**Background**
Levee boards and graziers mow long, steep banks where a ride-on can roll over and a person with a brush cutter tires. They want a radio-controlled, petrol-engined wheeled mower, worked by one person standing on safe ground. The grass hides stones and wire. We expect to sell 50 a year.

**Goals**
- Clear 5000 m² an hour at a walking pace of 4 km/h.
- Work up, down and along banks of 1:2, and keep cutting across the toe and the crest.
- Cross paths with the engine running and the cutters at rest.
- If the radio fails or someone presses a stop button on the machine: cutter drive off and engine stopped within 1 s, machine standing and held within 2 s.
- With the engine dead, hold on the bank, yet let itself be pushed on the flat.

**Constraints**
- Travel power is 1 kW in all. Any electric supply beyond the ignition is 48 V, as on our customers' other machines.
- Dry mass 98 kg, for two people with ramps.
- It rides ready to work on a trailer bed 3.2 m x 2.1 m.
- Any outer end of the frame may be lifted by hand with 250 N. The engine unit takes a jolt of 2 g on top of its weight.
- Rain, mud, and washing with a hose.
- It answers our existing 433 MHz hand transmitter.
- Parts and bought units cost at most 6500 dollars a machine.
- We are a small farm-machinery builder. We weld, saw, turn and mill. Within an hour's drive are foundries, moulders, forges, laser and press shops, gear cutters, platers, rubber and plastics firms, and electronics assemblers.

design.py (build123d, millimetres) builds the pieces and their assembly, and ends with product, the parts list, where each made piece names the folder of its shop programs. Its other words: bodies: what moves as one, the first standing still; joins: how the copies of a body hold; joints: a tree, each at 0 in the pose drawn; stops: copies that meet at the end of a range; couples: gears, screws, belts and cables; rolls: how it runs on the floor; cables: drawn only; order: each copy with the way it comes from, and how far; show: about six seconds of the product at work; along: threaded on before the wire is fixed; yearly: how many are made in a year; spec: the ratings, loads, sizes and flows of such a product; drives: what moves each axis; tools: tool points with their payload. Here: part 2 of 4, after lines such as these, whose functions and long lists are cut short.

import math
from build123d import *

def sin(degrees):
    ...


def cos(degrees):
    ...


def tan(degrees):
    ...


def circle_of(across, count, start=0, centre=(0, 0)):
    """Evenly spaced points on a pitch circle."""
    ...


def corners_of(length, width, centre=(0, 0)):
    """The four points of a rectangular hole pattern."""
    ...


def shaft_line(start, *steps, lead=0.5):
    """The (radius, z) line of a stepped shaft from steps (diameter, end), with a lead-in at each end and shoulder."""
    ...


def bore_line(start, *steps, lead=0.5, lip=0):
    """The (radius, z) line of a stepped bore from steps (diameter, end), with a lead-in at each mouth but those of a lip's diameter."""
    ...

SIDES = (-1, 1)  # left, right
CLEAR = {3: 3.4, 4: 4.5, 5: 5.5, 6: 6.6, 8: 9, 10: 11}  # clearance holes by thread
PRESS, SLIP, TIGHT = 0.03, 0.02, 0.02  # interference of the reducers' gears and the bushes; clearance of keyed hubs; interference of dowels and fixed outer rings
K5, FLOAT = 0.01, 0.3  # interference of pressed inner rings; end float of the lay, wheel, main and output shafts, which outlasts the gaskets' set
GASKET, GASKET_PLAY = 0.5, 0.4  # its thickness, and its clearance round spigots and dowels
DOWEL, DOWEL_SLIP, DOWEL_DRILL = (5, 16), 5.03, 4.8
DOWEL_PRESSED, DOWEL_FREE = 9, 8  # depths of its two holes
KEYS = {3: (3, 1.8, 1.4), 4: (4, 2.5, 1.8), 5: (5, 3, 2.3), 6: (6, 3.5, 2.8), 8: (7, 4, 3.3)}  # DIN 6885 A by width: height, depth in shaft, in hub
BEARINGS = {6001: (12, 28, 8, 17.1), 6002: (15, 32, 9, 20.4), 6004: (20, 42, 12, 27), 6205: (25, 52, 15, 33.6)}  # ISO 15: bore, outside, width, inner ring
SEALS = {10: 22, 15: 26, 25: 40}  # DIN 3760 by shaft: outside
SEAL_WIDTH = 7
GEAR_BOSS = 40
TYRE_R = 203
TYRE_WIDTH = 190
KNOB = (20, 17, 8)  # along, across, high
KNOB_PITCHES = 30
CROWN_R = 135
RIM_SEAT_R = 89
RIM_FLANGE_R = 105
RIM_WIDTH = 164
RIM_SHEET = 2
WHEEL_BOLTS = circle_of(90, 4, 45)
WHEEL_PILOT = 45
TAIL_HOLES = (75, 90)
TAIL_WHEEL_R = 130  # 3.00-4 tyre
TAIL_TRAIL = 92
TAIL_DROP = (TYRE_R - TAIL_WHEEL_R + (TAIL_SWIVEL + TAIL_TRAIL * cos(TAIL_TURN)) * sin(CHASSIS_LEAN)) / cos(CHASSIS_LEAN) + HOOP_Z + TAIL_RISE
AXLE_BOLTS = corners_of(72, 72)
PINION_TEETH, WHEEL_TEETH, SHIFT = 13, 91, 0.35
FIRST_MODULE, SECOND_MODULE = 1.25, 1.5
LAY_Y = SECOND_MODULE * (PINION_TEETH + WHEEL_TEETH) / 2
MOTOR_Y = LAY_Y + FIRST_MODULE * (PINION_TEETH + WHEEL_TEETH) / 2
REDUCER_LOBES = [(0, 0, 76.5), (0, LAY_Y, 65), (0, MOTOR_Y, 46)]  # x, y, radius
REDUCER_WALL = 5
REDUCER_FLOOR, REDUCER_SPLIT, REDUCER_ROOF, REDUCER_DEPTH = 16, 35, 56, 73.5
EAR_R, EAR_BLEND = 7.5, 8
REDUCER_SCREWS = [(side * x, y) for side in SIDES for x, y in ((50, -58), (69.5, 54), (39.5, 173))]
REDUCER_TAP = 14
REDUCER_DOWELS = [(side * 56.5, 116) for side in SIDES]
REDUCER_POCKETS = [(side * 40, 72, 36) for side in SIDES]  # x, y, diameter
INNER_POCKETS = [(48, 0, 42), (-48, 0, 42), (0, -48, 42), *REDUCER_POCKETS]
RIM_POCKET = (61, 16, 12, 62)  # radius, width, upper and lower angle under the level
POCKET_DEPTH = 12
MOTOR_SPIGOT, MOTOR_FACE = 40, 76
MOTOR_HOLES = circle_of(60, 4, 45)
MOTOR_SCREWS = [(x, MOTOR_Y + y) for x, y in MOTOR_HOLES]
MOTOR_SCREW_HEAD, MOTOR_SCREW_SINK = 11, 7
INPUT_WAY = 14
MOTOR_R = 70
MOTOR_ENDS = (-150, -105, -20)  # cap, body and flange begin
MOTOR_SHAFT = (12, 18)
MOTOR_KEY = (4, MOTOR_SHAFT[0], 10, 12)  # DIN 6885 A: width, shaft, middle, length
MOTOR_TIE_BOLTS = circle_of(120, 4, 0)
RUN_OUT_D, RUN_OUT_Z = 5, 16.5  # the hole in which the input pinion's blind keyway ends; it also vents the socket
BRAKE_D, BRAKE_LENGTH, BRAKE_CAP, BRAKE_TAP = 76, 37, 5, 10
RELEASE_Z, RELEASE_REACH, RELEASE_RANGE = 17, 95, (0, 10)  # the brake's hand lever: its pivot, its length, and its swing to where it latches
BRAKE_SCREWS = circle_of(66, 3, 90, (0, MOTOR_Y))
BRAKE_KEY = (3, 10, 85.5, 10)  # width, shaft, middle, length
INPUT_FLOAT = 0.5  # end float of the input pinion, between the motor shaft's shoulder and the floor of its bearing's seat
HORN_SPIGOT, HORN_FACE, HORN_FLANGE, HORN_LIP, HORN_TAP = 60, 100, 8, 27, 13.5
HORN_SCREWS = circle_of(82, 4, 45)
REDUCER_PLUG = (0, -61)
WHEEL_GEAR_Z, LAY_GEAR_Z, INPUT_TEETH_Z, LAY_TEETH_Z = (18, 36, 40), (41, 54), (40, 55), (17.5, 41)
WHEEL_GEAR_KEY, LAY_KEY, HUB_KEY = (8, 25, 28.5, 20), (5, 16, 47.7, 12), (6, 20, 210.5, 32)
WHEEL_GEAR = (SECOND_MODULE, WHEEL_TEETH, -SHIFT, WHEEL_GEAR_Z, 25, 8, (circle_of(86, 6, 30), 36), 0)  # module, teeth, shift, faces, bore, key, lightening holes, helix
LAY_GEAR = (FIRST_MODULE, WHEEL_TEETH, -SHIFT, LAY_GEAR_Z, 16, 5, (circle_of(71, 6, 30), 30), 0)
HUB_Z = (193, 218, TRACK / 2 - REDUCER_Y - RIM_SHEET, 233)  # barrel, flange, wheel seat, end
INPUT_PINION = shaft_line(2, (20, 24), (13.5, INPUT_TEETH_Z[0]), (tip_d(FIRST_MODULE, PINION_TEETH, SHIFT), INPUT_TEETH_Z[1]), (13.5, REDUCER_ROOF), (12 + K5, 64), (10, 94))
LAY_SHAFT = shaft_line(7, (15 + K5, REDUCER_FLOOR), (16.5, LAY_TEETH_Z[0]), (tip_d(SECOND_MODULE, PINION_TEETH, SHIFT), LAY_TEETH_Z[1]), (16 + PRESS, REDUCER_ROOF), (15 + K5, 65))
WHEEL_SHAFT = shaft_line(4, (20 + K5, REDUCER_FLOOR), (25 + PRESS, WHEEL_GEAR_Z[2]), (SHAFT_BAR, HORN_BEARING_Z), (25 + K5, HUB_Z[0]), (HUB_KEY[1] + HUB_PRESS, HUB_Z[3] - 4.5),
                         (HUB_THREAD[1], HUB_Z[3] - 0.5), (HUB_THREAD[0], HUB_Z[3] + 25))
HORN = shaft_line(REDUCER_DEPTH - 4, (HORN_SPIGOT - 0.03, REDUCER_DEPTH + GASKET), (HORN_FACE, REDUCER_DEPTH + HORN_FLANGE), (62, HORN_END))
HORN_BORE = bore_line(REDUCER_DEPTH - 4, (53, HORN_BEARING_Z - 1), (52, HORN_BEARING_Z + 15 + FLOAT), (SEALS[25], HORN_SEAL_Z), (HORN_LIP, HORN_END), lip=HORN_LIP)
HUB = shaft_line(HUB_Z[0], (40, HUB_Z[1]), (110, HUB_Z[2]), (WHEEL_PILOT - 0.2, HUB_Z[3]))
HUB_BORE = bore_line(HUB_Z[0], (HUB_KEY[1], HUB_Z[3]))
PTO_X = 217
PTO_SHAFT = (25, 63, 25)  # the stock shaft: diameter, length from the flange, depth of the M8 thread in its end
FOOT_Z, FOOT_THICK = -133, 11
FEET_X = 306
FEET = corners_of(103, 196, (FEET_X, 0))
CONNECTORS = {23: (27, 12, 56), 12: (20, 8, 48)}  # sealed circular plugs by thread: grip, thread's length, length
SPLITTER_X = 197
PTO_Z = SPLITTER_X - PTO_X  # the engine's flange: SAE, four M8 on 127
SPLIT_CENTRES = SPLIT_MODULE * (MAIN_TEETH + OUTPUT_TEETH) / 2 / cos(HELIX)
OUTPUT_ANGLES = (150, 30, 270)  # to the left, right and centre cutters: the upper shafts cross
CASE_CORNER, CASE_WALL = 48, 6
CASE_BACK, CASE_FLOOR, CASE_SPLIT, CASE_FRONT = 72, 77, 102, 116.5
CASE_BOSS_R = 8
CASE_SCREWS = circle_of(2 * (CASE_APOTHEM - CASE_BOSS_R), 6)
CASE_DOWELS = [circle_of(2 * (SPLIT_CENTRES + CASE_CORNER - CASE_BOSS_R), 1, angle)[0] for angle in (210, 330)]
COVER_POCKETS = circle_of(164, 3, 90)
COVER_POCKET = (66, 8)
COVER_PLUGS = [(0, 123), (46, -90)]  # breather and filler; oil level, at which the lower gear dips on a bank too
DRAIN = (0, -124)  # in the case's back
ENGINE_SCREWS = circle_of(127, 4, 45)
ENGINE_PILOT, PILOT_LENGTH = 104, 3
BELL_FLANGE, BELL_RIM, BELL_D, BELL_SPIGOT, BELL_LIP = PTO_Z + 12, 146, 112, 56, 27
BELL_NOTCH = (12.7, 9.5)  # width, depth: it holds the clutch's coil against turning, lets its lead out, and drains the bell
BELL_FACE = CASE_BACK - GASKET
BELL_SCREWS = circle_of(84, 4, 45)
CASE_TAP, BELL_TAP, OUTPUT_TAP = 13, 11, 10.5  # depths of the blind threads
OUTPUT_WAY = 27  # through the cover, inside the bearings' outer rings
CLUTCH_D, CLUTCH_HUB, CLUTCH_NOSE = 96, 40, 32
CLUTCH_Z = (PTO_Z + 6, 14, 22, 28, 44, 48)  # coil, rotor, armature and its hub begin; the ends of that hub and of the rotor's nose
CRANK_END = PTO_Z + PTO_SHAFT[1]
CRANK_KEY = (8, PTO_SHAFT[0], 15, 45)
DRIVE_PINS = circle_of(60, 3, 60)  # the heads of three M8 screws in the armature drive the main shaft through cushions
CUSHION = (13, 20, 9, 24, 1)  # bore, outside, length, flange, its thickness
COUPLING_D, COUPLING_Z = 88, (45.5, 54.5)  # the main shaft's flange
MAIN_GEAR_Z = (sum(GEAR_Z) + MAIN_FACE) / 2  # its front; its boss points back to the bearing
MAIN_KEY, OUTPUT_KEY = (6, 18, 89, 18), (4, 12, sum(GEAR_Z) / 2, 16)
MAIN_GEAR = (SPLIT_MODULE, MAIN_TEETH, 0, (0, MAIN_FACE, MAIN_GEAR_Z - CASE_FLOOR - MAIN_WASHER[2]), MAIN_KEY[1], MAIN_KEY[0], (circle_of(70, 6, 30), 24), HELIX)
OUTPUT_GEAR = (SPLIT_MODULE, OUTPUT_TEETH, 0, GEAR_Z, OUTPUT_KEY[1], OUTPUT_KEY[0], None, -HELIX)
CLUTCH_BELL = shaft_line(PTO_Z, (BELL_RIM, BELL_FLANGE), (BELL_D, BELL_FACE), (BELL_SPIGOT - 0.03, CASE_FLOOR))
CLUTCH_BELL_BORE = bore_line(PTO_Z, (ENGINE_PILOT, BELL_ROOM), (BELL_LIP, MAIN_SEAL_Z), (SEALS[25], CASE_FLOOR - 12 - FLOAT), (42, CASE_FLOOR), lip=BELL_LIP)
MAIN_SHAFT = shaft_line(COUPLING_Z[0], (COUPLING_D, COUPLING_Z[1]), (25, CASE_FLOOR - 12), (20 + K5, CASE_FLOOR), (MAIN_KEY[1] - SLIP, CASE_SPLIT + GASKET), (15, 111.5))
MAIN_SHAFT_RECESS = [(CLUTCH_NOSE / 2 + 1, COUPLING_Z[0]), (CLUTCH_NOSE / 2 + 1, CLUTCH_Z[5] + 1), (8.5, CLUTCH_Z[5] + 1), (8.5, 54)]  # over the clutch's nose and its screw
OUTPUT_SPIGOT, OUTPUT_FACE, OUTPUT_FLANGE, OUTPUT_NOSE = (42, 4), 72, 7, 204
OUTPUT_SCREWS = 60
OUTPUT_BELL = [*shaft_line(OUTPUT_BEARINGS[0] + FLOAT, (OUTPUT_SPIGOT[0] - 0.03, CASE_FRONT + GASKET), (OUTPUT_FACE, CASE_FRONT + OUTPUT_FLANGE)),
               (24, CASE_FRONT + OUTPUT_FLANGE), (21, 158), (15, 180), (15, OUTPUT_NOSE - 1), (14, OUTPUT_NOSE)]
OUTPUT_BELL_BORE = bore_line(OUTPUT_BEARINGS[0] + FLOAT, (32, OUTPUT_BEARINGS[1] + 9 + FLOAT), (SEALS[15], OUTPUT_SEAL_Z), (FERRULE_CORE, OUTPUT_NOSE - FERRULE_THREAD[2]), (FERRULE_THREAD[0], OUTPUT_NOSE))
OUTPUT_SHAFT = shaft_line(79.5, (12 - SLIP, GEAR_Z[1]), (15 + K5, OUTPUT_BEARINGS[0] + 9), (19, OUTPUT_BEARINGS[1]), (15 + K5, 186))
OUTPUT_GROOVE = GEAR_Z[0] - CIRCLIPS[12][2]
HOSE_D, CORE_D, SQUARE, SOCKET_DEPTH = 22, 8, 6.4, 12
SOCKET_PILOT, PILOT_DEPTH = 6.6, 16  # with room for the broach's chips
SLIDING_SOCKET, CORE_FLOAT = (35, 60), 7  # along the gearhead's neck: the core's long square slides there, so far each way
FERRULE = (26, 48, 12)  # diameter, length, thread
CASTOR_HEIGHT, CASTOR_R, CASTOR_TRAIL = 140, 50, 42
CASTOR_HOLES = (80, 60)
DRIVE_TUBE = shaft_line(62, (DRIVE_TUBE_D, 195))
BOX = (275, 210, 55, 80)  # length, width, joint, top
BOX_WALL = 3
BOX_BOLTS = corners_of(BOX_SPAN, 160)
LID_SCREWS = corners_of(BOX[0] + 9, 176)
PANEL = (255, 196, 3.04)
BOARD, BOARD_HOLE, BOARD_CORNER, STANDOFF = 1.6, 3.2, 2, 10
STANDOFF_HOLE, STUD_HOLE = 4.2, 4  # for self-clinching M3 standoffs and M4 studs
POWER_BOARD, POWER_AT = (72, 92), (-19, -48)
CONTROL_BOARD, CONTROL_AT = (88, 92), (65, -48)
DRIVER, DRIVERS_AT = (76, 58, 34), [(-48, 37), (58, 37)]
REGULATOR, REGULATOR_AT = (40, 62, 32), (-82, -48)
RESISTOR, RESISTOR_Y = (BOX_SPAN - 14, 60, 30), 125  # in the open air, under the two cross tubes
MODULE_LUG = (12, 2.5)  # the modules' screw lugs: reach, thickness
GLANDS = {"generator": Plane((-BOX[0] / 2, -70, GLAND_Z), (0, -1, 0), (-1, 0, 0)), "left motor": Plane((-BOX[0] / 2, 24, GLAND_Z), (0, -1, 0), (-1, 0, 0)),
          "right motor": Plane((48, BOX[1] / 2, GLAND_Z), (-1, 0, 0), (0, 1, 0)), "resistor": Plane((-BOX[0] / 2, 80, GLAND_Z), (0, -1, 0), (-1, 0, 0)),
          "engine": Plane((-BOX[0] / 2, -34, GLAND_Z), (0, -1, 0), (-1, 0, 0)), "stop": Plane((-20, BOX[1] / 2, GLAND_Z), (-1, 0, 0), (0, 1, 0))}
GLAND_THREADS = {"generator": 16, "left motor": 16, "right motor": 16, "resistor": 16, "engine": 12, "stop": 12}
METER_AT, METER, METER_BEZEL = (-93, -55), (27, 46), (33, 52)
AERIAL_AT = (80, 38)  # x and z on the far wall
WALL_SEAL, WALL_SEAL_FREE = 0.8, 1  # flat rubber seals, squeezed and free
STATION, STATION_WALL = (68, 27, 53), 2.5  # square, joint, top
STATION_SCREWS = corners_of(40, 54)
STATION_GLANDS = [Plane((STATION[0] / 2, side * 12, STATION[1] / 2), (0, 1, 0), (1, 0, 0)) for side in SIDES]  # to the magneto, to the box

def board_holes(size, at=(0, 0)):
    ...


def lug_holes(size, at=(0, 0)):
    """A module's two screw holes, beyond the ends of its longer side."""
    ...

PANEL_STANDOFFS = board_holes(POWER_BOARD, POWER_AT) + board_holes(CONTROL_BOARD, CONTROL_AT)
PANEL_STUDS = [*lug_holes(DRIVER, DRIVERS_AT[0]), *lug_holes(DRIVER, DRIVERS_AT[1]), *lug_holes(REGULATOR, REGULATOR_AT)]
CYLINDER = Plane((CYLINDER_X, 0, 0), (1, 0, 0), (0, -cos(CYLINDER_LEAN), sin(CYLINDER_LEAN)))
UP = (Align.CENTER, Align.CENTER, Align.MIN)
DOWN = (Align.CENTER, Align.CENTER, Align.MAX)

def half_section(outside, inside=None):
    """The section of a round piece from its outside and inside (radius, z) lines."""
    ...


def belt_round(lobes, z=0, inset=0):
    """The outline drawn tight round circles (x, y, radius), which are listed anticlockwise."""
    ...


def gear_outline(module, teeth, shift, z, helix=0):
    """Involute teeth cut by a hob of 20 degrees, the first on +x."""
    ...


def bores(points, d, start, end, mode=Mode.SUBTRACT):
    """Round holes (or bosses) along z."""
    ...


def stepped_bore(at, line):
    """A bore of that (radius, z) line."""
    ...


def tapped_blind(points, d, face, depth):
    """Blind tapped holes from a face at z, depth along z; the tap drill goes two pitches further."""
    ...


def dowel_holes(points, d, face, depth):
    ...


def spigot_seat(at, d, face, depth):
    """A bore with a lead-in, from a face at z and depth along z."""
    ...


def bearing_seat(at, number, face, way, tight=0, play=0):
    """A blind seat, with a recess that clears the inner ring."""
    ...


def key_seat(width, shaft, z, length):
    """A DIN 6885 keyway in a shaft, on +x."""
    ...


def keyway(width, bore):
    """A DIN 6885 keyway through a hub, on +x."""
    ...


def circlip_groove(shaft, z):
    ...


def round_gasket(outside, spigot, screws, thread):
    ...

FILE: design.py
def make_ferrule():
    d, length, thread = FERRULE
    with BuildPart() as ferrule:
        revolve(half_section([(9.2, -thread), (10, 0.8 - thread), (10, 0), (d / 2, 0), (d / 2, 20), (d / 2 - 1, 22), (d / 2, 24), (d / 2, 32), (d / 2 - 1, 34), (d / 2, 36), (d / 2, length)],
                             [(CORE_D / 2 + 0.1, -thread), (CORE_D / 2 + 0.1, length - 2), (HOSE_D / 2 + 0.2, length - 2), (HOSE_D / 2 + 0.2, length)]), Axis.Z)
        with BuildSketch():
            RegularPolygon(13.5, 6, major_radius=False)
            Circle(10, mode=Mode.SUBTRACT)
        extrude(amount=9)
    return ferrule.part


def core_end(tip, square, collar=()):
    """The rigid end piece of a wound core, from inside its ferrule's hose seat to the tip of its square; z = 0 is the ferrule's shoulder."""
    with BuildPart() as core:
        revolve(half_section([(CORE_D / 2, tip + square), *collar, (CORE_D / 2, FERRULE[1] - 3)]), Axis.Z)
        with Locations((0, 0, tip)):
            Box(SQUARE - 0.1, SQUARE - 0.1, square, align=UP)
    return core.part


def make_core_head():
    """The fixed end: its collar keeps it in the output shaft."""
    square, back, front = SOCKET_DEPTH - 1, -FERRULE[2] - 0.3, -FERRULE[2] - 4.5
    return core_end(OUTPUT_SHAFT[-1][1] - OUTPUT_NOSE + 0.3 - square, square, [(CORE_D / 2, front), (6, front), (6, back), (CORE_D / 2, back)])


def make_core_tail():
    """The sliding end, in the middle of its travel."""
    floor, mouth = SLIDING_SOCKET
    return core_end(floor + CORE_FLOAT - DRIVE_TUBE[-1][1], mouth - floor)


# ---------------------------------------------------------------- clutch and splitter


def case_outline(z, inset=0):
    return belt_round([(x, y, CASE_CORNER) for x, y in circle_of(2 * SPLIT_CENTRES, 6, 30)], z, inset)


def case_room(z):
    """The splitter's gear room, between the bosses of its screws and dowels."""
    with BuildSketch(Plane.XY.offset(z)) as room:
        add(case_outline(0, CASE_WALL))
        with Locations(*CASE_SCREWS, *CASE_DOWELS):
            Circle(CASE_BOSS_R, mode=Mode.SUBTRACT)
        fillet([v for v in room.vertices() if any(math.dist((v.X, v.Y), boss) < CASE_BOSS_R + 0.01 for boss in CASE_SCREWS + CASE_DOWELS)], EAR_BLEND)
    return room.sketch


OUTPUTS = [circle_of(2 * SPLIT_CENTRES, 1, angle)[0] for angle in OUTPUT_ANGLES]
OUTPUT_SCREW_HOLES = [point for angle, at in zip(OUTPUT_ANGLES, OUTPUTS) for point in circle_of(OUTPUT_SCREWS, 3, angle, at)]
COVER_BACK = CASE_SPLIT + GASKET


def make_splitter_case():
    with BuildPart() as case:
        extrude(case_outline(CASE_BACK), amount=CASE_SPLIT - CASE_BACK)
        extrude(case_room(CASE_FLOOR), amount=CASE_SPLIT - CASE_FLOOR, mode=Mode.SUBTRACT)
        bores([(0, 0)], BELL_SPIGOT, CASE_BACK, CASE_FLOOR)
        bores(BELL_SCREWS, CLEAR[6], CASE_BACK, CASE_FLOOR)
        bores([DRAIN], 10, CASE_BACK, CASE_FLOOR)
        tapped_blind(CASE_SCREWS, 6, CASE_SPLIT, -CASE_TAP)
        dowel_holes(CASE_DOWELS, DOWEL[0] - TIGHT, CASE_SPLIT, -DOWEL_PRESSED)
    return case.part


def make_splitter_gasket():
    with BuildPart() as gasket:
        extrude(case_outline(0), amount=GASKET)
        extrude(case_room(0), amount=GASKET, mode=Mode.SUBTRACT)
        bores(CASE_SCREWS, CLEAR[6], 0, GASKET)
        bores(CASE_DOWELS, DOWEL[0] + GASKET_PLAY, 0, GASKET)
    return gasket.part


def make_bell_gasket():
    return round_gasket(BELL_D, BELL_SPIGOT, BELL_SCREWS, 6)


def make_output_gasket():
    return round_gasket(OUTPUT_FACE, OUTPUT_SPIGOT[0], circle_of(OUTPUT_SCREWS, 3), 5)


def make_splitter_cover():
    with BuildPart() as cover:
        extrude(case_outline(COVER_BACK), amount=CASE_FRONT - COVER_BACK)
        bearing_seat((0, 0), 6002, COVER_BACK, 1, TIGHT)
        bores(COVER_POCKETS, COVER_POCKET[0], COVER_BACK, COVER_BACK + COVER_POCKET[1])
        for at in OUTPUTS:
            bores([at], OUTPUT_WAY, COVER_BACK, CASE_FRONT)
            spigot_seat(at, OUTPUT_SPIGOT[0], CASE_FRONT, -OUTPUT_SPIGOT[1])
        tapped_blind(OUTPUT_SCREW_HOLES, 5, CASE_FRONT, -OUTPUT_TAP)
        bores(CASE_SCREWS, CLEAR[6], COVER_BACK, CASE_FRONT)
        bores(CASE_DOWELS, DOWEL_SLIP, COVER_BACK, CASE_FRONT)
        bores(COVER_PLUGS, 10, COVER_BACK, CASE_FRONT)
    return cover.part


def make_clutch_bell():
    with BuildPart() as bell:
        revolve(half_section(CLUTCH_BELL, CLUTCH_BELL_BORE), Axis.Z)
        bores(ENGINE_SCREWS, CLEAR[8], PTO_Z, BELL_FLANGE)
        with Locations((0, -BELL_RIM / 2, PTO_Z)):
            Box(BELL_NOTCH[0], BELL_RIM, BELL_NOTCH[1], align=UP, mode=Mode.SUBTRACT)
        tapped_blind(BELL_SCREWS, 6, BELL_FACE, -BELL_TAP)
    return bell.part


def make_clutch_coil():
    """It rides on a bearing on the rotor's hub; its lug stands in the bell's notch, and carries the lead."""
    start, end = CLUTCH_Z[:2]
    with BuildPart() as coil:
        revolve(half_section(shaft_line(start, (CLUTCH_D, end - 0.3), lead=1), bore_line(start, (CLUTCH_HUB + 0.1, end - 0.3))), Axis.Z)
        with BuildSketch(Plane.YZ):
            inner, outer, top = -ENGINE_PILOT / 2 - 1, -BELL_RIM / 2, PTO_Z + BELL_NOTCH[1] - 0.5
            Polygon((outer, PTO_Z + 0.5), (inner, PTO_Z + 0.5), (inner, start), (-CLUTCH_D / 2 + 5, start), (-CLUTCH_D / 2 + 5, top), (outer, top), align=None)
        extrude(amount=BELL_NOTCH[0] / 2 - 0.1, both=True)
    return coil.part


def make_clutch_rotor():
    """Keyed to the crankshaft, and clamped against its shoulder by the screw in its end."""
    _, disc, face, _, washer, end = CLUTCH_Z
    start = PTO_Z + PILOT_LENGTH + 1
    with BuildPart() as rotor:
        revolve(half_section(shaft_line(start, (CLUTCH_HUB, disc), (CLUTCH_D, face), (35, washer), (CLUTCH_NOSE, end)), bore_line(start, (PTO_SHAFT[0], washer), (CLEAR[8], end))), Axis.Z)
        with Locations((0, 0, start)):
            Box(PTO_SHAFT[0] / 2 + KEYS[CRANK_KEY[0]][2], CRANK_KEY[0], CRANK_END - start, align=(Align.MIN, Align.CENTER, Align.MIN), mode=Mode.SUBTRACT)
    return rotor.part


def make_clutch_armature():
    """It rides on a bearing on the rotor's nose. Drawn engaged; without current its leaf springs lift it off the rotor."""
    _, _, start, plate, end, _ = CLUTCH_Z
    with BuildPart() as armature:
        revolve(half_section(shaft_line(start, (CLUTCH_D, plate), (76, end)), bore_line(start, (35.1, end))), Axis.Z)
        bores(DRIVE_PINS, 8, plate, end)
    return armature.part


def make_drive_cushion():
    """Drawn as the main shaft's flange squeezes it."""
    bore, outside, length, flange, thick = CUSHION
    with BuildPart() as cushion:
        revolve(half_section(shaft_line(-thick, (flange, 0), (outside + PRESS, length - thick), lead=0.4), bore_line(-thick, (bore, length - thick), lead=0.4)), Axis.Z)
    return cushion.part


def make_main_shaft():
    with BuildPart() as shaft:
        revolve(half_section(MAIN_SHAFT), Axis.Z)
        stepped_bore((0, 0), MAIN_SHAFT_RECESS)
        bores(DRIVE_PINS, CUSHION[1], *COUPLING_Z)
        circlip_groove(MAIN_KEY[1], MAIN_GEAR_Z)
        key_seat(*MAIN_KEY)
    return shaft.part


def gear_wheel(module, teeth, shift, faces, bore, key, holes, helix):
    """faces: where the teeth begin and end, and a boss beyond them if there is a third. A positive helix is right-handed; the first tooth's middle lies on +x."""
    width, section = faces[1] - faces[0], gear_outline(module, teeth, shift, faces[0], helix)
    twist = math.degrees(2 * width * sin(helix) / (module * teeth))
    with BuildPart() as gear:
        if helix:
            add(Solid.extrude_linear_with_rotation(section.rotate(Axis.Z, -twist / 2), (0, 0, faces[0]), (0, 0, width), twist))
        else:
            extrude(section, amount=width, dir=(0, 0, 1))
        if faces[2:]:
            bores([(0, 0)], GEAR_BOSS, *faces[1:], mode=Mode.ADD)
        stepped_bore((0, 0), bore_line(faces[0], (bore, faces[-1])))
        keyway(key, bore)
        if holes:
            bores(*holes, *faces[:2])
    return gear.part


def make_main_gear():
    return gear_wheel(*MAIN_GEAR)


def make_output_gear():
    return gear_wheel(*OUTPUT_GEAR)


def make_output_shaft():
    with BuildPart() as shaft:
        revolve(half_section(OUTPUT_SHAFT), Axis.Z)
        circlip_groove(12, OUTPUT_GROOVE)
        key_seat(*OUTPUT_KEY)
        end = OUTPUT_SHAFT[-1][1]
        with Locations((0, 0, end)):
            Box(SQUARE, SQUARE, SOCKET_DEPTH, align=DOWN, mode=Mode.SUBTRACT)
        stepped_bore((0, 0), [(0, end - PILOT_DEPTH - SOCKET_PILOT / 2 * tan(20)), (SOCKET_PILOT / 2, end - PILOT_DEPTH), (SOCKET_PILOT / 2, end)])
    return shaft.part


def make_output_bell():
    with BuildPart() as bell:
        revolve(half_section(OUTPUT_BELL, OUTPUT_BELL_BORE), Axis.Z)
        bores(circle_of(OUTPUT_SCREWS, 3), CLEAR[5], CASE_FRONT, CASE_FRONT + OUTPUT_FLANGE)
    return bell.part


# ---------------------------------------------------------------- wheel drives


def reducer_belt(z, inset=0):
    return belt_round([*REDUCER_LOBES, REDUCER_LOBES[1]], z, inset)


def reducer_outline(z):
    """The gear case with the ears of its screws and dowels."""
    with BuildSketch(Plane.XY.offset(z)) as outline:
        add(reducer_belt(0))
        with Locations(*REDUCER_SCREWS, *REDUCER_DOWELS):
            Circle(EAR_R)
        fillet([v for v in outline.vertices() if any(abs(math.dist((v.X, v.Y), ear) - EAR_R) < 0.01 and abs(v.Y - ear[1]) > 0.01 for ear in REDUCER_SCREWS + REDUCER_DOWELS)], EAR_BLEND)
    return outline.sketch


def rim_pockets(z):
    """Two curved pockets round the horn."""
    radius, width, upper, lower = RIM_POCKET
    with BuildSketch(Plane.XY.offset(z)) as pockets:
        for start in (-lower, 180 - upper):
            with BuildLine(mode=Mode.PRIVATE):
                arc = CenterArc((0, 0), radius, start, upper + lower)
            SlotArc(arc.edge(), width)
    return pockets.sketch


def make_reducer_inner_half():
    with BuildPart() as half:
        extrude(reducer_outline(0), amount=REDUCER_SPLIT)
        extrude(reducer_belt(REDUCER_FLOOR, REDUCER_WALL), amount=REDUCER_SPLIT, mode=Mode.SUBTRACT)
        bearing_seat((0, 0), 6004, REDUCER_FLOOR, -1)
        bearing_seat((0, LAY_Y), 6002, REDUCER_FLOOR, -1)
        stepped_bore((0, MOTOR_Y), bore_line(0, (MOTOR_SPIGOT, REDUCER_FLOOR)))
        bores(MOTOR_SCREWS, CLEAR[6], 0, REDUCER_FLOOR)
        bores(MOTOR_SCREWS, MOTOR_SCREW_HEAD, REDUCER_FLOOR - MOTOR_SCREW_SINK, REDUCER_FLOOR)
        bores(AXLE_BOLTS, 8, 0, REDUCER_FLOOR)
        tapped_blind(REDUCER_SCREWS, 6, REDUCER_SPLIT, -REDUCER_TAP)
        dowel_holes(REDUCER_DOWELS, DOWEL[0] - TIGHT, REDUCER_SPLIT, -DOWEL_PRESSED)
        for x, y, d in INNER_POCKETS:
            bores([(x, y)], d, 0, POCKET_DEPTH)
    return half.part


def make_reducer_outer_half():
    back = REDUCER_SPLIT + GASKET
    with BuildPart() as half:
        extrude(reducer_outline(back), amount=REDUCER_DEPTH - back)
        extrude(reducer_belt(back, REDUCER_WALL), amount=REDUCER_ROOF - back, mode=Mode.SUBTRACT)
        stepped_bore((0, 0), bore_line(REDUCER_ROOF, (HORN_SPIGOT, REDUCER_DEPTH)))
        bearing_seat((0, LAY_Y), 6002, REDUCER_ROOF, 1, play=FLOAT)
        spigot_seat((0, MOTOR_Y), BEARINGS[6001][1], REDUCER_ROOF, BEARINGS[6001][2] + INPUT_FLOAT)
        spigot_seat((0, MOTOR_Y), SEALS[10], REDUCER_ROOF + BEARINGS[6001][2] + INPUT_FLOAT, SEAL_WIDTH)
        bores([(0, MOTOR_Y)], INPUT_WAY, REDUCER_ROOF, REDUCER_DEPTH)
        bores(REDUCER_SCREWS, CLEAR[6], back, REDUCER_DEPTH)
        dowel_holes(REDUCER_DOWELS, DOWEL_SLIP, back, DOWEL_FREE)
        tapped_blind(HORN_SCREWS, 6, REDUCER_DEPTH, -HORN_TAP)
        tapped_blind(BRAKE_SCREWS, 4, REDUCER_DEPTH, -BRAKE_TAP)
        bores([REDUCER_PLUG], 10, REDUCER_ROOF, REDUCER_DEPTH)
        extrude(rim_pockets(REDUCER_DEPTH - POCKET_DEPTH), amount=POCKET_DEPTH, dir=(0, 0, 1), mode=Mode.SUBTRACT)
        for x, y, d in REDUCER_POCKETS:
            bores([(x, y)], d, REDUCER_DEPTH - POCKET_DEPTH, REDUCER_DEPTH)
    return half.part


def make_reducer_gasket():
    with BuildPart() as gasket:
        extrude(reducer_outline(0), amount=GASKET)
        extrude(reducer_belt(0, REDUCER_WALL), amount=GASKET, mode=Mode.SUBTRACT)
        bores(REDUCER_SCREWS, CLEAR[6], 0, GASKET)
        bores(REDUCER_DOWELS, DOWEL[0] + GASKET_PLAY, 0, GASKET)
    return gasket.part


def make_horn_gasket():
    return round_gasket(HORN_FACE, HORN_SPIGOT, HORN_SCREWS, 6)


def make_motor_gasket():
    return round_gasket(MOTOR_FACE, MOTOR_SPIGOT, MOTOR_HOLES, 6)


def pinion_teeth(module, faces):
    """Cuts the tooth gaps into a shaft's collar."""
    gaps = Face(Wire.make_circle(20, Plane.XY.offset(faces[0]))) - gear_outline(module, PINION_TEETH, SHIFT, faces[0])
    extrude(gaps, amount=faces[1] - faces[0], dir=(0, 0, 1), mode=Mode.SUBTRACT)


def make_input_pinion():
    with BuildPart() as pinion:
        revolve(half_section(INPUT_PINION), Axis.Z)
        pinion_teeth(FIRST_MODULE, INPUT_TEETH_Z)
        spigot_seat((0, 0), MOTOR_SHAFT[0], INPUT_PINION[0][1], MOTOR_SHAFT[1])
        with Locations(Plane.YZ.shift_origin((0, 0, RUN_OUT_Z))):
            Cylinder(RUN_OUT_D / 2, 15, align=UP, mode=Mode.SUBTRACT)
        width, bore, _, _ = MOTOR_KEY
        Box(bore / 2 + KEYS[width][2], width, RUN_OUT_Z, align=(Align.MIN, Align.CENTER, Align.MIN), mode=Mode.SUBTRACT)  # the motor's keyway
        key_seat(*BRAKE_KEY)
    return pinion.part


def make_lay_shaft():
    with BuildPart() as shaft:
        revolve(half_section(LAY_SHAFT), Axis.Z)
        pinion_teeth(SECOND_MODULE, LAY_TEETH_Z)
        key_seat(*LAY_KEY)
    return shaft.part


def make_lay_gear():
    return gear_wheel(*LAY_GEAR)


def make_wheel_gear():
    return gear_wheel(*WHEEL_GEAR)


def make_wheel_shaft():
    with BuildPart() as shaft:
        revolve(half_section(WHEEL_SHAFT), Axis.Z)
        key_seat(*WHEEL_GEAR_KEY)
        key_seat(*HUB_KEY)
    return shaft.part


def make_axle_horn():
    with BuildPart() as horn:
        revolve(half_section(HORN, HORN_BORE), Axis.Z)
        bores(HORN_SCREWS, CLEAR[6], REDUCER_DEPTH, REDUCER_DEPTH + HORN_FLANGE)
    return horn.part


def make_wheel_hub():
    with BuildPart() as hub:
        revolve(half_section(HUB, HUB_BORE), Axis.Z)
        keyway(*HUB_KEY[:2])
        bores(WHEEL_BOLTS, 10, *HUB_Z[1:3])
    return hub.part


MOTOR_SOCKET = Plane(((MOTOR_R + 1) * cos(45), -(MOTOR_R + 1) * sin(45), -70), z_dir=(1, -1, 0))


def socket(place, thread, depth):
    """A circular socket's threaded neck, on a boss that reaches depth into what carries it."""
    grip, neck, _ = CONNECTORS[thread]
    with Locations(place):
        Cylinder(grip / 2, depth, align=DOWN)
        Cylinder(thread / 2, neck, align=UP)


def make_motor_body():
    """The ribbed eight-sided stator housing of a tricycle motor, with its socket."""
    with BuildPart() as body:
        with BuildSketch(Plane.XY.offset(MOTOR_ENDS[1])) as section:
            RegularPolygon(MOTOR_R - 2, 8, major_radius=False, rotation=22.5)
            fillet(section.vertices(), 14)
            with PolarLocations(MOTOR_R - 2, 8):
                with GridLocations(0, 8, 1, 5):
                    Rectangle(3, 3, mode=Mode.SUBTRACT)
            with PolarLocations(MOTOR_R + 2, 8, 22.5):  # a seam along each corner
                Circle(2, mode=Mode.SUBTRACT)
            Circle(35.5, mode=Mode.SUBTRACT)
        extrude(amount=MOTOR_ENDS[2] - MOTOR_ENDS[1])
        socket(MOTOR_SOCKET, 23, 6)
    return body.part


def make_motor_flange():
    with BuildPart() as flange:
        revolve(half_section([(MOTOR_R - 3, MOTOR_ENDS[2]), (MOTOR_R - 3, -12), (MOTOR_R - 9, -10), (MOTOR_R - 9, -4), (MOTOR_R - 13, -4), (MOTOR_R - 15, -10), (MOTOR_FACE / 2 + 2, -10), (MOTOR_FACE / 2, 0),
                              (MOTOR_SPIGOT / 2 - 0.02, 0), (MOTOR_SPIGOT / 2 - 0.02, 3), (12, 3), (12, 0)], [(7.55, MOTOR_ENDS[2]), (7.55, 0)]), Axis.Z)
        with PolarLocations(47, 12, 15):  # ribs
            with Locations((0, 0, -8)):
                Box(20, 3, 8)
        bores(MOTOR_HOLES, 6, -14, 0)
        bores(MOTOR_TIE_BOLTS, 10, -12, 0)
    return flange.part


def make_motor_cap():
    with BuildPart() as cap:
        with BuildSketch(Plane.XY.offset(MOTOR_ENDS[0])) as section:
            RegularPolygon(MOTOR_R - 1, 8, major_radius=False, rotation=22.5)
            fillet(section.vertices(), 30)
        extrude(amount=MOTOR_ENDS[1] - MOTOR_ENDS[0])
        fillet(cap.edges().group_by(Axis.Z)[0], 12)
        bores([(0, 0)], 15.1, MOTOR_ENDS[1] - 20, MOTOR_ENDS[1])
    return cap.part


def make_motor_rotor():
    with BuildPart() as rotor:
        revolve(half_section(shaft_line(MOTOR_ENDS[1] - 15, (15, MOTOR_ENDS[1] + 0.1), (70, MOTOR_ENDS[2] - 0.1), (15, INPUT_PINION[0][1] + GASKET), (MOTOR_SHAFT[0] - 0.02, MOTOR_SHAFT[1]))), Axis.Z)
        width, shaft, middle, length = MOTOR_KEY
        key_seat(width, shaft, middle + GASKET, length)
    return rotor.part


def make_brake_body():
    """The wheel lock: flange, closed housing and end cap; the pins of its hand lever stand out at both sides."""
    with BuildPart() as body:
        revolve(half_section([(BRAKE_D / 2, 0), (BRAKE_D / 2, 5), (BRAKE_D / 2 - 0.5, 5), (BRAKE_D / 2 - 0.5, 12), (BRAKE_D / 2, 12), (BRAKE_D / 2, BRAKE_LENGTH), (26, BRAKE_LENGTH), (24, BRAKE_LENGTH + BRAKE_CAP)],
                             [(7, 0), (7, 5), (28, 5), (28, 10.7), (9.5, 10.7), (9.5, 24), (0, 24), (0, BRAKE_LENGTH + BRAKE_CAP)]), Axis.Z)
        with Locations(Plane.YZ.shift_origin((0, 0, RELEASE_Z))):
            with Locations(*[(0, 0, side * (BRAKE_D / 2 + 1)) for side in SIDES]):
                Cylinder(3, 8)
        bores([(x, y - MOTOR_Y) for x, y in BRAKE_SCREWS], 4.3, 0, BRAKE_LENGTH)
    return body.part

def make_brake_lever():
    """A stirrup with a handle. Pulled toward the wheel it lifts the brake, and it latches there, so that the machine can be pushed."""
    inside = BRAKE_D / 2 + 1
    with BuildPart() as lever:
        with BuildSketch(Plane.XY.offset(RELEASE_Z)):
            RectangleRounded(2 * inside + 6, 100, 28)
            RectangleRounded(2 * inside, 94, 25, mode=Mode.SUBTRACT)
            with Locations((0, -6)):
                Rectangle(2 * BRAKE_D, BRAKE_D, align=(Align.CENTER, Align.MAX), mode=Mode.SUBTRACT)
        extrude(amount=6, both=True)
        with Locations(Plane.YZ.shift_origin((0, 0, RELEASE_Z))):
            Cylinder(3.05, 2 * BRAKE_D, mode=Mode.SUBTRACT)
        with Locations(Plane.ZX.shift_origin((0, 0, RELEASE_Z)).offset(49)):
            Cylinder(3, RELEASE_REACH - 49, align=UP)
        with Locations(Plane.ZX.shift_origin((0, 0, RELEASE_Z)).offset(RELEASE_REACH)):
            Cylinder(6, 22, align=DOWN)
    return lever.part


def make_brake_rotor():
    with BuildPart() as rotor:
        revolve(half_section([(27.5, 5.1), (27.5, 10.6), (9, 10.6), (9, 19.1)], [(5, 5.1), (5, 19.1)]), Axis.Z)
        keyway(*BRAKE_KEY[:2])
    return rotor.part


def make_rim():
    """Two pressed dishes, welded back to back."""
    half, seat, sheet = RIM_WIDTH / 2, RIM_SEAT_R, RIM_SHEET
    tyre_side = [(62, 0), (72, 10), (75, 26), (81, 32), (83, 48), (seat, 55), (seat, half - 10), (RIM_FLANGE_R - 3, half - 8), (RIM_FLANGE_R, half - 2), (RIM_FLANGE_R, half)]
    open_side = [(WHEEL_PILOT / 2, 0), (WHEEL_PILOT / 2, sheet), (61, sheet), (70, 11), (73, 27), (79, 33), (81, 49), (seat - sheet, 56), (seat - sheet, half - 8), (RIM_FLANGE_R - 4, half - 6), (RIM_FLANGE_R - sheet, half)]
    with BuildPart() as rim:
        revolve(half_section(tyre_side, open_side), Axis.Z)
        mirror(about=Plane.XY)
        bores(WHEEL_BOLTS, CLEAR[10], -sheet, sheet)
        with Locations(Location((0, 79, 38), (60, 0, 0))):  # valve
            Cylinder(4, 26, align=UP)
    return rim.part


def make_tyre():
    half, bead, (along, across, high) = TYRE_WIDTH / 2, RIM_WIDTH / 2 - 10, KNOB
    crown = TYRE_R - high - CROWN_R  # the centre of the tread's curve
    shoulder = (crown + CROWN_R * cos(39), CROWN_R * sin(39))
    with BuildPart() as tyre:
        with BuildSketch(Plane.XZ):
            with BuildLine():
                Polyline((RIM_SEAT_R + 14, bead - 12), (RIM_SEAT_R, bead - 14), (RIM_SEAT_R, bead), (RIM_FLANGE_R - 3, bead + 2), (RIM_FLANGE_R + 1, bead + 8))
                ThreePointArc((RIM_FLANGE_R + 1, bead + 8), (136, half), shoulder)
                ThreePointArc((RIM_SEAT_R + 14, bead - 12), (134, half - 7), (shoulder[0] - 5, shoulder[1] - 5))
                mirror(about=Plane.XZ)
                ThreePointArc(shoulder, (TYRE_R - high, 0), (shoulder[0], -shoulder[1]))
                ThreePointArc((shoulder[0] - 5, shoulder[1] - 5), (TYRE_R - high - 7, 0), (shoulder[0] - 5, 5 - shoulder[1]))
            make_face()
        revolve(axis=Axis.Z)
        with BuildSketch(Plane.YZ.offset(CROWN_R - 2), mode=Mode.PRIVATE) as foot:
            Rectangle(along + 2, across + 2)
        knob = extrude(foot.sketch, amount=high + 2, taper=6, mode=Mode.PRIVATE)
        knob -= Box(4, 5, 5, mode=Mode.PRIVATE).moved(Pos(CROWN_R + high, 0, 0))  # dimple
        rows = range(-3, 4)  # staggered across the tread
        with Locations(*[Rot(0, 0, (k + row % 2 / 2) * 360 / KNOB_PITCHES) * Pos(crown, 0, 0) * Rot(0, -11.2 * row, 0) for row in rows for k in range(KNOB_PITCHES)]):
            add(knob)
    return tyre.part


# ---------------------------------------------------------------- castors: z = 0 is the top of the plate, the wheel trails at +x

CASTOR_DROP = CASTOR_HEIGHT - CASTOR_R


def castor_plate(size, holes, hole, thick, race):
    with BuildPart() as plate:
        with BuildSketch():
            RectangleRounded(*size, 8)
            with Locations(*corners_of(*holes)):
                Circle(hole / 2, mode=Mode.SUBTRACT)
        extrude(amount=-thick)
        revolve(half_section([(9, -thick - 20), (9, -thick - 17.1), (6, -thick - 17.1), (6, -thick - 8), (race / 2, -thick - 8), (race / 2 - 6, -thick)]), Axis.Z)  # upper race and king pin
    return plate.part


def castor_fork(thick, race, inside, trail, drop, axle):
    top = -thick - 13
    with BuildPart() as fork:
        with BuildSketch(Plane.XZ):
            Polygon((-race / 2, top), (-race / 2, top - 12), (trail - 1.2 * axle, -drop - 0.9 * axle), (trail, -drop - 1.5 * axle), (trail + 1.4 * axle, -drop - 0.5 * axle), (race / 2, top - 12), (race / 2, top), align=None)
        extrude(amount=inside / 2 + thick, both=True)
        fillet(fork.edges().filter_by(Axis.X).group_by(Axis.Z)[-1], 2 * thick)
        with Locations((0, 0, top - 4)):
            Box(400, inside, 400, align=DOWN, mode=Mode.SUBTRACT)
        bores([(0, 0)], race, top, top + 4.9, mode=Mode.ADD)
        bores([(0, 0)], 12.2, top - 5, 0)
        with Locations(Plane.XZ.shift_origin((trail, 0, -drop))):
            Cylinder(axle / 2, inside + 2)
        for side in SIDES:  # the axle's head and nut
            with BuildSketch(Plane((trail, side * (inside / 2 + thick), -drop), (1, 0, 0), (0, side, 0))):
                RegularPolygon(0.8 * axle, 6, major_radius=False)
            extrude(amount=0.65 * axle)
    return fork.part


def make_arm_castor_plate():
    return castor_plate((85, 100), CASTOR_HOLES[::-1], CLEAR[8], 3, 60)


def make_arm_castor_fork():
    return castor_fork(3, 60, 42, CASTOR_TRAIL, CASTOR_DROP, 10)


def make_arm_castor_wheel():
    with BuildPart() as wheel:
        revolve(half_section([(11, -20.8), (11, -10), (38, -10), (40, -17), (CASTOR_R, -17), (CASTOR_R, 17), (40, 17), (38, 10), (11, 10), (11, 20.8)], [(5.1, -20.8), (5.1, 20.8)]), Axis.Z)
        fillet(wheel.edges().filter_by(GeomType.CIRCLE).filter_by(lambda edge: edge.radius > CASTOR_R - 1), 8)
    return wheel.part


def make_tail_castor_plate():
    return castor_plate((105, 120), TAIL_HOLES, CLEAR[10], 4, 80)


def make_tail_castor_fork():
    return castor_fork(4, 80, 94, TAIL_TRAIL, TAIL_DROP, 16)


def make_tail_rim():
    with BuildPart() as rim:
        revolve(half_section([(18, -46.8), (18, -14), (44, -14), (50, -32), (61, -34), (61, -30), (52, -28), (52, 28), (61, 30), (61, 34), (50, 32), (44, 14), (18, 14), (18, 46.8)], [(8.1, -46.8), (8.1, 46.8)]), Axis.Z)
        bores(circle_of(64, 4, 45), 11, -19, 19, mode=Mode.ADD)
    return rim.part


def make_tail_tyre():
    with BuildPart() as tyre:
        with BuildSketch(Plane.XZ):
            with Locations((TAIL_WHEEL_R - 42, 0)):
                RectangleRounded(84, 84, 34)
                Circle(35, mode=Mode.SUBTRACT)
            with Locations((0, 0)):
                Rectangle(104, 100, mode=Mode.SUBTRACT)
            Polygon((52, -28), (61, -30), (61, -50), (52, -50), align=None, mode=Mode.SUBTRACT)
            Polygon((52, 28), (52, 50), (61, 50), (61, 30), align=None, mode=Mode.SUBTRACT)
            with Locations(*[(TAIL_WHEEL_R - drop, side * y) for side in SIDES for drop, y in ((0, 7), (3, 21), (11, 33))]):  # ribbed tread
                Circle(2.5, mode=Mode.SUBTRACT)
        revolve(axis=Axis.Z)
    return tyre.part


# ---------------------------------------------------------------- engine with generator: a bought 270 cc range extender

ALONG_CRANK = Plane.YZ
SHROUD_X = (385, 497, 556)  # shroud, starter, end
TANK_AT = (380, 25)
THROTTLE_AT = (440, -76, 120)
OIL_FILLER = Plane((222, -100, -68), (0, 0, 1), (0, -1, 0))
PLUG_BOOT = Plane(CYLINDER.from_local_coords((18, 75, 252)), z_dir=(1, 0, 0))
CRANK_WEBS = (249, 319)
GENERATOR_SOCKET = Plane((465, -22, -168), z_dir=(0, -1, 0))
ENGINE_SOCKET = Plane((SHROUD_X[1], -34, -122), z_dir=(1, 0, 0))  # magneto and clutch
STARTER_SCREWS = circle_of(214, 6, 22.5)
HEAD_BOLTS = [CYLINDER.location * Pos(x, y, 265) for x, y in corners_of(116, 112)]
ELBOW_BOLT = Plane((418, -220, 40), z_dir=(0, -1, 0)).location


def make_engine_block():
    """Crankcase, finned cylinder and head."""
    with BuildPart() as block:
        with BuildSketch(ALONG_CRANK.offset(PTO_X + 3)):
            add(belt_round([(-48, -115, 18), (48, -115, 18), (20, 12, 98), (-20, 8, 98)]))
        extrude(amount=SHROUD_X[0] - PTO_X - 3)
        with Locations(ALONG_CRANK.offset(PTO_X)):
            Cone(78, 82, 3, align=UP)
            Cylinder(ENGINE_PILOT / 2 - 0.02, PILOT_LENGTH, align=DOWN)
        with BuildSketch(Plane.XY.offset(FOOT_Z)):
            with Locations((FEET_X, 0)):
                RectangleRounded(138, 232, 16)
        extrude(amount=FOOT_THICK)
        with BuildSketch(CYLINDER.offset(70)):
            RectangleRounded(96, 96, 24)
        extrude(amount=150)
        for k in range(9):  # fins
            with BuildSketch(CYLINDER.offset(122 + 10 * k)):
                RectangleRounded(126, 122, 22)
            extrude(amount=3)
        with BuildSketch(CYLINDER.offset(212)):
            RectangleRounded(124, 118, 20)
        extrude(amount=53)
        with Locations((230, -40, 95), (230, 60, 95)):  # silencer bracket
            Box(20, 24, 55, align=UP)
        with Locations((350, -40, 95), (350, 70, 95)):  # tank bracket
            Box(60, 24, 45, align=UP)
        with Locations(OIL_FILLER):
            Cylinder(14, 30, align=DOWN)
        with Locations(CYLINDER.location * Pos(-28, 59, 238)):  # on the head: a cast rib, and the bosses of its bolts
            Box(40, 12, 46)
        with Locations(*HEAD_BOLTS):
            Cylinder(9, 20, align=DOWN)
        bores(FEET, CLEAR[8], FOOT_Z, FOOT_Z + FOOT_THICK)
        with Locations(ALONG_CRANK.offset(PTO_X - PILOT_LENGTH)):
            Cylinder(15.05, 250, align=UP, mode=Mode.SUBTRACT)
            with Locations(*[(x, y, PILOT_LENGTH) for x, y in ENGINE_SCREWS]):
                Cylinder(4, 16, align=UP, mode=Mode.SUBTRACT)
        with Locations(ALONG_CRANK.offset(sum(CRANK_WEBS) / 2)):
            Cylinder(55, CRANK_WEBS[1] - CRANK_WEBS[0] + 0.2, mode=Mode.SUBTRACT)
    return block.part


def make_crankshaft():
    """Along the splitter's z."""
    front, rear = (SPLITTER_X - x for x in CRANK_WEBS)
    with BuildPart() as crank:
        revolve(half_section(shaft_line(-250, (30, rear), (100, front), (30, PTO_Z + PILOT_LENGTH + 1), (PTO_SHAFT[0] - SLIP, CRANK_END))), Axis.Z)
        key_seat(*CRANK_KEY)
        bores([(0, 0)], 8, CRANK_END - PTO_SHAFT[2], CRANK_END)
    return crank.part


def make_generator_stator():
    with BuildPart() as stator:
        with BuildSketch(ALONG_CRANK.offset(SHROUD_X[0] + 10)):
            Circle(42)
            with PolarLocations(58, 18):
                Rectangle(36, 11)
            Circle(20, mode=Mode.SUBTRACT)
        extrude(amount=32)
        with Locations(ALONG_CRANK.offset(SHROUD_X[0])):
            Cylinder(36, 10, align=UP)
            Cylinder(20, 10, align=UP, mode=Mode.SUBTRACT)
    return stator.part


def make_generator_rotor():
    """The flywheel carries the magnets, the fan and the starter cup."""
    with BuildPart() as rotor:
        revolve(half_section([(90, 392), (90, 442), (32, 442), (32, 500)], [(77.5, 392), (77.5, 432), (15, 432), (15, 447), (28, 447), (28, 500)]), Axis.Z)
        with PolarLocations(72, 16):
            with Locations((0, 0, 442)):
                Box(34, 2.5, 30, align=UP)
    return rotor.part


def make_fan_shroud():
    with BuildPart() as shroud:
        with BuildSketch(ALONG_CRANK.offset(SHROUD_X[0])):
            add(belt_round([(0, -16, 136), (-72, 38, 64)]))
        extrude(amount=SHROUD_X[1] - SHROUD_X[0])
        fillet(shroud.edges().group_by(Axis.X)[-1], 26)
        with Locations(THROTTLE_AT):
            Box(40, 24, 30, align=DOWN)
        with Locations(GENERATOR_SOCKET.origin + (0, 22, 6)):  # terminal box
            Box(36, 40, 42)
        socket(GENERATOR_SOCKET, 23, 2)
        socket(ENGINE_SOCKET, 12, 20)
        with Locations(ALONG_CRANK.offset(SHROUD_X[0])):
            Cylinder(100, 96, align=UP, mode=Mode.SUBTRACT)
            Cylinder(70, 120, align=UP, mode=Mode.SUBTRACT)
    return shroud.part


def make_throttle_lever():
    with BuildPart() as lever:
        with BuildSketch(Plane.XZ):
            Polygon((-16, 0), (20, 0), (54, 32), (80, 38), (80, 41), (53, 35), (19, 3), (-16, 3), align=None)
        extrude(amount=7, both=True)
        bores([(0, 0)], 12, 3, 9, mode=Mode.ADD)
    return lever.part


def make_recoil_starter():
    with BuildPart() as starter:
        revolve(half_section([(112, 0), (112, 3), (104, 4), (99, 48), (88, 59), (60, 59), (58, 57)], [(101, 0), (96, 46), (86, 55), (0, 55), (0, 57)]), Axis.Z)
        with PolarLocations(100, 24):  # air slots
            with Locations((0, 0, 28)):
                Box(20, 12, 32, mode=Mode.SUBTRACT)
        with BuildSketch(Plane.XY.offset(50)):  # louvres in the face
            with PolarLocations(74, 18):
                SlotOverall(26, 7, rotation=35)
        extrude(amount=10, mode=Mode.SUBTRACT)
        with BuildSketch(Plane.XY.offset(6)) as hump:  # rope guide and handle
            Polygon((-64, 77), (-42, 113), (-4, 113), (20, 98), (-22, 96), align=None)
            fillet(hump.vertices().group_by(Axis.Y)[-1], 10)
        extrude(amount=40)
        with Locations(Location((-22, 119, 26), (0, 90, 0))):
            Cylinder(9, 76)
        bores(STARTER_SCREWS, 11, 3, 14)
    return starter.part


def make_screw_head():
    """Of a screw that comes in place in a bought unit."""
    with BuildPart() as head:
        hexagon(8, 0, 5)
        bores([(0, 0)], 10, 0, 1, mode=Mode.ADD)
    return head.part


def make_valve_cover():
    with BuildPart() as cover:
        for height, grow in ((0, 1), (30, 0.94), (42, 0.74)):
            with BuildSketch(CYLINDER.offset(269 + height)) as section:
                Polygon(*[(grow * x, grow * y) for x, y in ((-44, -54), (44, -54), (60, -18), (34, 56), (-34, 56), (-60, -18))], align=None)
                fillet(section.vertices(), 18 * grow)
        loft(ruled=True)
        with BuildSketch(CYLINDER.offset(265)):
            RectangleRounded(124, 118, 26)
        extrude(amount=4)
        with BuildSketch(CYLINDER.offset(311)):  # pressed ribs
            with PolarLocations(17, 3, 90):
                SlotOverall(36, 8)
        extrude(amount=3)
        with BuildSketch(CYLINDER.offset(311)):  # and the bead round them
            add(offset(section.sketch_local, -2, mode=Mode.PRIVATE))
            add(offset(section.sketch_local, -6, mode=Mode.PRIVATE), mode=Mode.SUBTRACT)
        extrude(amount=1.5)
    return cover.part


def make_air_cleaner():
    with BuildPart() as cleaner:
        with BuildSketch(Plane.XY.offset(128)) as plan:
            Polygon((208, -222), (470, -222), (470, -125), (262, -125), (208, -186), align=None)
            fillet(plan.vertices(), 16)
        extrude(amount=134)
        fillet(cleaner.edges().group_by(Axis.Z)[-1], 10)
        with BuildSketch(Plane.XY.offset(128)):  # the base's rim, on which the cover sits
            offset(plan.sketch_local, 2)
        extrude(amount=12)
        with BuildSketch(Plane.XY.offset(14)):  # elbow down to the carburettor
            with Locations((428, -181)):
                RectangleRounded(72, 78, 14)
        extrude(amount=114)
        fillet(cleaner.edges().group_by(Axis.Z)[0], 12)
        with BuildSketch(Plane.XZ.offset(225)):  # recess over the spark plug
            with Locations((284, 150)):
                RectangleRounded(52, 124, 16)
        extrude(amount=-33, mode=Mode.SUBTRACT)
        with Locations(PLUG_BOOT):
            Cylinder(9, 60, align=UP, mode=Mode.SUBTRACT)
        with BuildSketch(Plane.XY.offset(262)):  # wing nuts
            with Locations((276, -163), (388, -160)):
                Circle(12)
                SlotOverall(42, 14)
        extrude(amount=9)
    return cleaner.part


def make_carburettor():
    with BuildPart() as carburettor:
        with Locations(ALONG_CRANK.shift_origin((0, -186, 88)).offset(343)):
            Cylinder(19, 49, align=UP)
            Box(58, 42, 7, align=UP)
        with Locations((371, -191, 28)):  # float bowl
            Cylinder(19.5, 52, align=UP)
        with Locations((366, -206, 99)):  # choke lever
            Box(40, 44, 10, align=UP)
    return carburettor.part


def make_plug_cap():
    with BuildPart() as cap:
        with BuildSketch(Plane(CYLINDER.from_local_coords((18, 59, 252)), z_dir=CYLINDER.y_dir)):
            Circle(10)
        extrude(amount=26)
        with Locations(PLUG_BOOT):
            Cylinder(8, 56, align=UP)
    return cap.part


def make_oil_cap():
    with BuildPart() as cap:
        Cylinder(13, 26, align=UP)
        with Locations((0, 0, 26)):
            Box(30, 7, 14, align=UP)
    return cap.part


def make_fuel_tank():
    with BuildPart() as tank:
        for z, length, width, corner in ((140, 160, 205, 26), (186, 196, 246, 28), (266, 188, 234, 24), (283, 166, 200, 18)):
            with BuildSketch(Plane.XY.offset(z)):
                with Locations(TANK_AT):
                    RectangleRounded(length, width, corner)
        loft(ruled=True)
        with BuildSketch(Plane.XY.offset(184)):  # welded seam
            with Locations(TANK_AT):
                RectangleRounded(210, 260, 34)
        extrude(amount=4)
        with Locations((TANK_AT[0] - 10, TANK_AT[1] + 6, 283)):
            Cone(46, 56, 4, align=DOWN, mode=Mode.SUBTRACT)
        with BuildSketch(Plane.XY.offset(283)):  # pressed ribs, at both ends of the top
            with Locations(TANK_AT):
                with GridLocations(24, 164, 6, 2):
                    SlotOverall(30, 10, rotation=90)
        extrude(amount=-2.5, mode=Mode.SUBTRACT)
    return tank.part


def make_fuel_cap():
    with BuildPart() as cap:
        with BuildSketch():
            Circle(43)
            with PolarLocations(50, 10):
                Circle(9.5, mode=Mode.SUBTRACT)
        extrude(amount=18)
        with Locations((0, 0, 18)):
            Cone(39, 30, 6, align=UP)
    return cap.part


def make_silencer():
    """In its slotted guard, with the tail pipe."""
    x, top, radius, near, far = 184, 280, 49, -150, 208
    with BuildPart() as silencer:
        with BuildSketch(Plane.XZ.offset(-near)):
            with Locations((x, top - radius)):
                Circle(radius)
            with Locations((x, 150)):
                Rectangle(2 * radius, top - radius - 150, align=(Align.CENTER, Align.MIN))
        extrude(amount=near - far)
        fillet(silencer.edges().group_by(Axis.Y)[0] + silencer.edges().group_by(Axis.Y)[-1], 7)
        for k in range(17):  # slots
            with BuildSketch(Plane.XZ.offset(-near - 22 - 19 * k)):
                with Locations((x, top - radius)):
                    Circle(radius + 1)
                    Circle(radius - 4, mode=Mode.SUBTRACT)
                with Locations((x, top)):
                    Rectangle(66, 40, mode=Mode.INTERSECT)
            extrude(amount=-8, mode=Mode.SUBTRACT)
        with Locations(Plane.XZ.shift_origin((x, 0, 200)).offset(-far)):  # tail pipe
            Cylinder(12, 22, align=DOWN)
    return silencer.part


def make_exhaust_pipe():
    start = CYLINDER.from_local_coords((-62, 0, 238))
    with BuildPart() as pipe:
        with BuildLine() as path:
            FilletPolyline(start, (172, start.Y, start.Z), (172, -122, start.Z + 30), (172, -122, 150), radius=24)
        with BuildSketch(Plane(start, z_dir=(-1, 0, 0))):
            Circle(15)
        sweep(path=path.line)
        with BuildSketch(Plane(start, z_dir=(-1, 0, 0))):
            SlotOverall(74, 40)
        extrude(amount=8)
    return pipe.part


# ---------------------------------------------------------------- control box


def make_box_base():
    length, width, joint, _ = BOX
    with BuildPart() as base:
        with BuildSketch():
            RectangleRounded(length, width, 8)
        extrude(amount=joint)
        with BuildSketch(Plane.XY.offset(joint)):
            RectangleRounded(length + 20, width + 10, 8)
        extrude(amount=-8)
        with BuildSketch(Plane.XY.offset(BOX_WALL)):
            RectangleRounded(length - 2 * BOX_WALL, width - 2 * BOX_WALL, 5)
        extrude(amount=joint, mode=Mode.SUBTRACT)
        bores(BOX_BOLTS, CLEAR[5], 0, BOX_WALL)
        bores(LID_SCREWS, 4, joint - 8, joint)
        for name, wall in GLANDS.items():
            with Locations(wall):
                Cylinder(GLAND_THREADS[name] / 2 + 0.1, 3 * BOX_WALL, mode=Mode.SUBTRACT)
        with Locations(Plane.XZ.shift_origin((AERIAL_AT[0], 0, AERIAL_AT[1])).offset(-width / 2)):
            Cylinder(3.25, 3 * BOX_WALL, mode=Mode.SUBTRACT)
    return base.part


def make_box_lid():
    length, width, joint, top = BOX
    with BuildPart() as lid:
        with BuildSketch(Plane.XY.offset(joint)):
            RectangleRounded(length, width + 2, 8)
        extrude(amount=top - joint, taper=3)
        fillet(lid.edges().group_by(Axis.Z)[-1], 3)
        with BuildSketch(Plane.XY.offset(joint)):
            RectangleRounded(length + 20, width + 10, 8)
        extrude(amount=5)
        with BuildSketch(Plane.XY.offset(joint)):
            RectangleRounded(length - 2 * BOX_WALL - 2, width - 2 * BOX_WALL, 5)
        extrude(amount=top - joint - BOX_WALL, mode=Mode.SUBTRACT)
        bores(LID_SCREWS, CLEAR[4], joint, joint + 5)
        with Locations((*METER_AT, top)):
            Box(METER[0] + 0.2, METER[1] + 0.2, 3 * BOX_WALL, mode=Mode.SUBTRACT)
    return lid.part


def make_mounting_plate():
    with BuildPart() as plate:
        with BuildSketch():
            RectangleRounded(*PANEL[:2], 6)
        extrude(amount=PANEL[2])
        bores(BOX_BOLTS, CLEAR[5], 0, PANEL[2])
        bores(PANEL_STANDOFFS, STANDOFF_HOLE, 0, PANEL[2])
        bores(PANEL_STUDS, STUD_HOLE, 0, PANEL[2])
    return plate.part


def circuit_board(size):
    with BuildPart() as board:
        with BuildSketch():
            RectangleRounded(*size, BOARD_CORNER)
        extrude(amount=BOARD)
        bores(board_holes(size), BOARD_HOLE, 0, BOARD)
    return board.part


def make_power_board():
    return circuit_board(POWER_BOARD)


def make_control_board():
    return circuit_board(CONTROL_BOARD)


def module(size, fins, screw=4):
    """A potted module in a finned aluminium case, with a screw lug at each end."""
    length, width, height = size
    with BuildPart() as case:
        Box(length, width, height, align=UP)
        with Locations((0, 0, height)):
            with GridLocations(0, width / fins, 1, fins - 1):
                Box(length, width / fins / 2, 6, mode=Mode.SUBTRACT)
        reach = 2 * MODULE_LUG[0] + 1
        Box(*((length + reach, width / 2) if length > width else (length / 2, width + reach)), MODULE_LUG[1], align=UP)
        bores(lug_holes(size), CLEAR[screw], 0, MODULE_LUG[1])
    return case.part


def make_motor_driver():
    return module(DRIVER, 9)


def make_regulator():
    return module(REGULATOR, 9)


def make_brake_resistor():
    return module(RESISTOR, 7, screw=5)


def make_voltmeter():
    with BuildPart() as meter:
        Box(*METER_BEZEL, 2, align=UP)
        Box(*METER, 18, align=DOWN)
        with Locations((0, 0, 2)):
            Box(METER[0] - 6, METER[1] - 8, 0.6, align=DOWN, mode=Mode.SUBTRACT)
        with Locations(*[(0, side * METER[1] / 2, -BOX_WALL - WALL_SEAL) for side in SIDES]):  # catches
            Box(8, 1.4, 3, align=DOWN)
    return meter.part


def make_voltmeter_seal():
    with BuildPart() as seal:
        with BuildSketch(Plane.XY.offset(WALL_SEAL / 2)):
            Rectangle(*METER_BEZEL)
            Rectangle(*METER, mode=Mode.SUBTRACT)
        extrude(amount=WALL_SEAL_FREE / 2, both=True)
    return seal.part


def station_half(start, end):
    """One of the stop station's two shells, from its closed face to the joint."""
    with BuildSketch(Plane.XY.offset(start)) as outside:
        RectangleRounded(STATION[0], STATION[0], 5)
    extrude(outside.sketch, amount=end - start)
    with BuildSketch(Plane.XY.offset(end)) as inside:
        RectangleRounded(STATION[0] - 2 * STATION_WALL, STATION[0] - 2 * STATION_WALL, 3)
    extrude(inside.sketch, amount=math.copysign(STATION_WALL, end - start) + start - end, mode=Mode.SUBTRACT)


def make_stop_base():
    with BuildPart() as base:
        station_half(0, STATION[1])
        bores(STATION_SCREWS, CLEAR[4], 0, STATION_WALL)
        with Locations(*STATION_GLANDS):
            Cylinder(6.1, 3 * STATION_WALL, mode=Mode.SUBTRACT)
    return base.part


def make_stop_lid():
    """With the button's collar, its contact blocks and the recesses of its four captive screws."""
    _, joint, top = STATION
    with BuildPart() as lid:
        station_half(top, joint)
        fillet(lid.edges().group_by(Axis.Z)[-1], 2)
        bores(corners_of(55, 55), 6, top - 1.5, top)
        bores([(0, 0)], 29.5, top, top + 11, mode=Mode.ADD)
        with Locations((0, 0, top - STATION_WALL)):
            Box(30, 34, 42, align=DOWN)
    return lid.part


def make_stop_button():
    with BuildPart() as button:
        revolve(half_section([(9, 11), (9, 20), (20, 20), (20, 32), (14, 39)]), Axis.Z)
    return button.part


def make_cable_plug(thread):
    """Keyed; its coupling nut screws on to the socket's neck."""
    grip, neck, length = CONNECTORS[thread]
    with BuildPart() as plug:
        revolve(half_section([(grip / 2 - 0.5, 1), (grip / 2, 1.5), (grip / 2, neck + 6), (grip / 2 - 1.5, neck + 6), (grip / 2 - 1.5, length - 12), (0.3 * grip, length)],
                             [(thread / 2, 1), (thread / 2, neck), (0, neck), (0, length)]), Axis.Z)
    return plug.part


def make_aerial():
    """A whip on a right-angle SMA bulkhead socket; the whip rises along y."""
    with BuildPart() as aerial:
        revolve(half_section([(3.175, -10), (3.175, 0), (5, 0), (5, 20)]), Axis.Z)
        with Locations(Location((0, 0, 15), (-90, 0, 0))):
            Cone(4, 2, 92, align=UP)
    return aerial.part
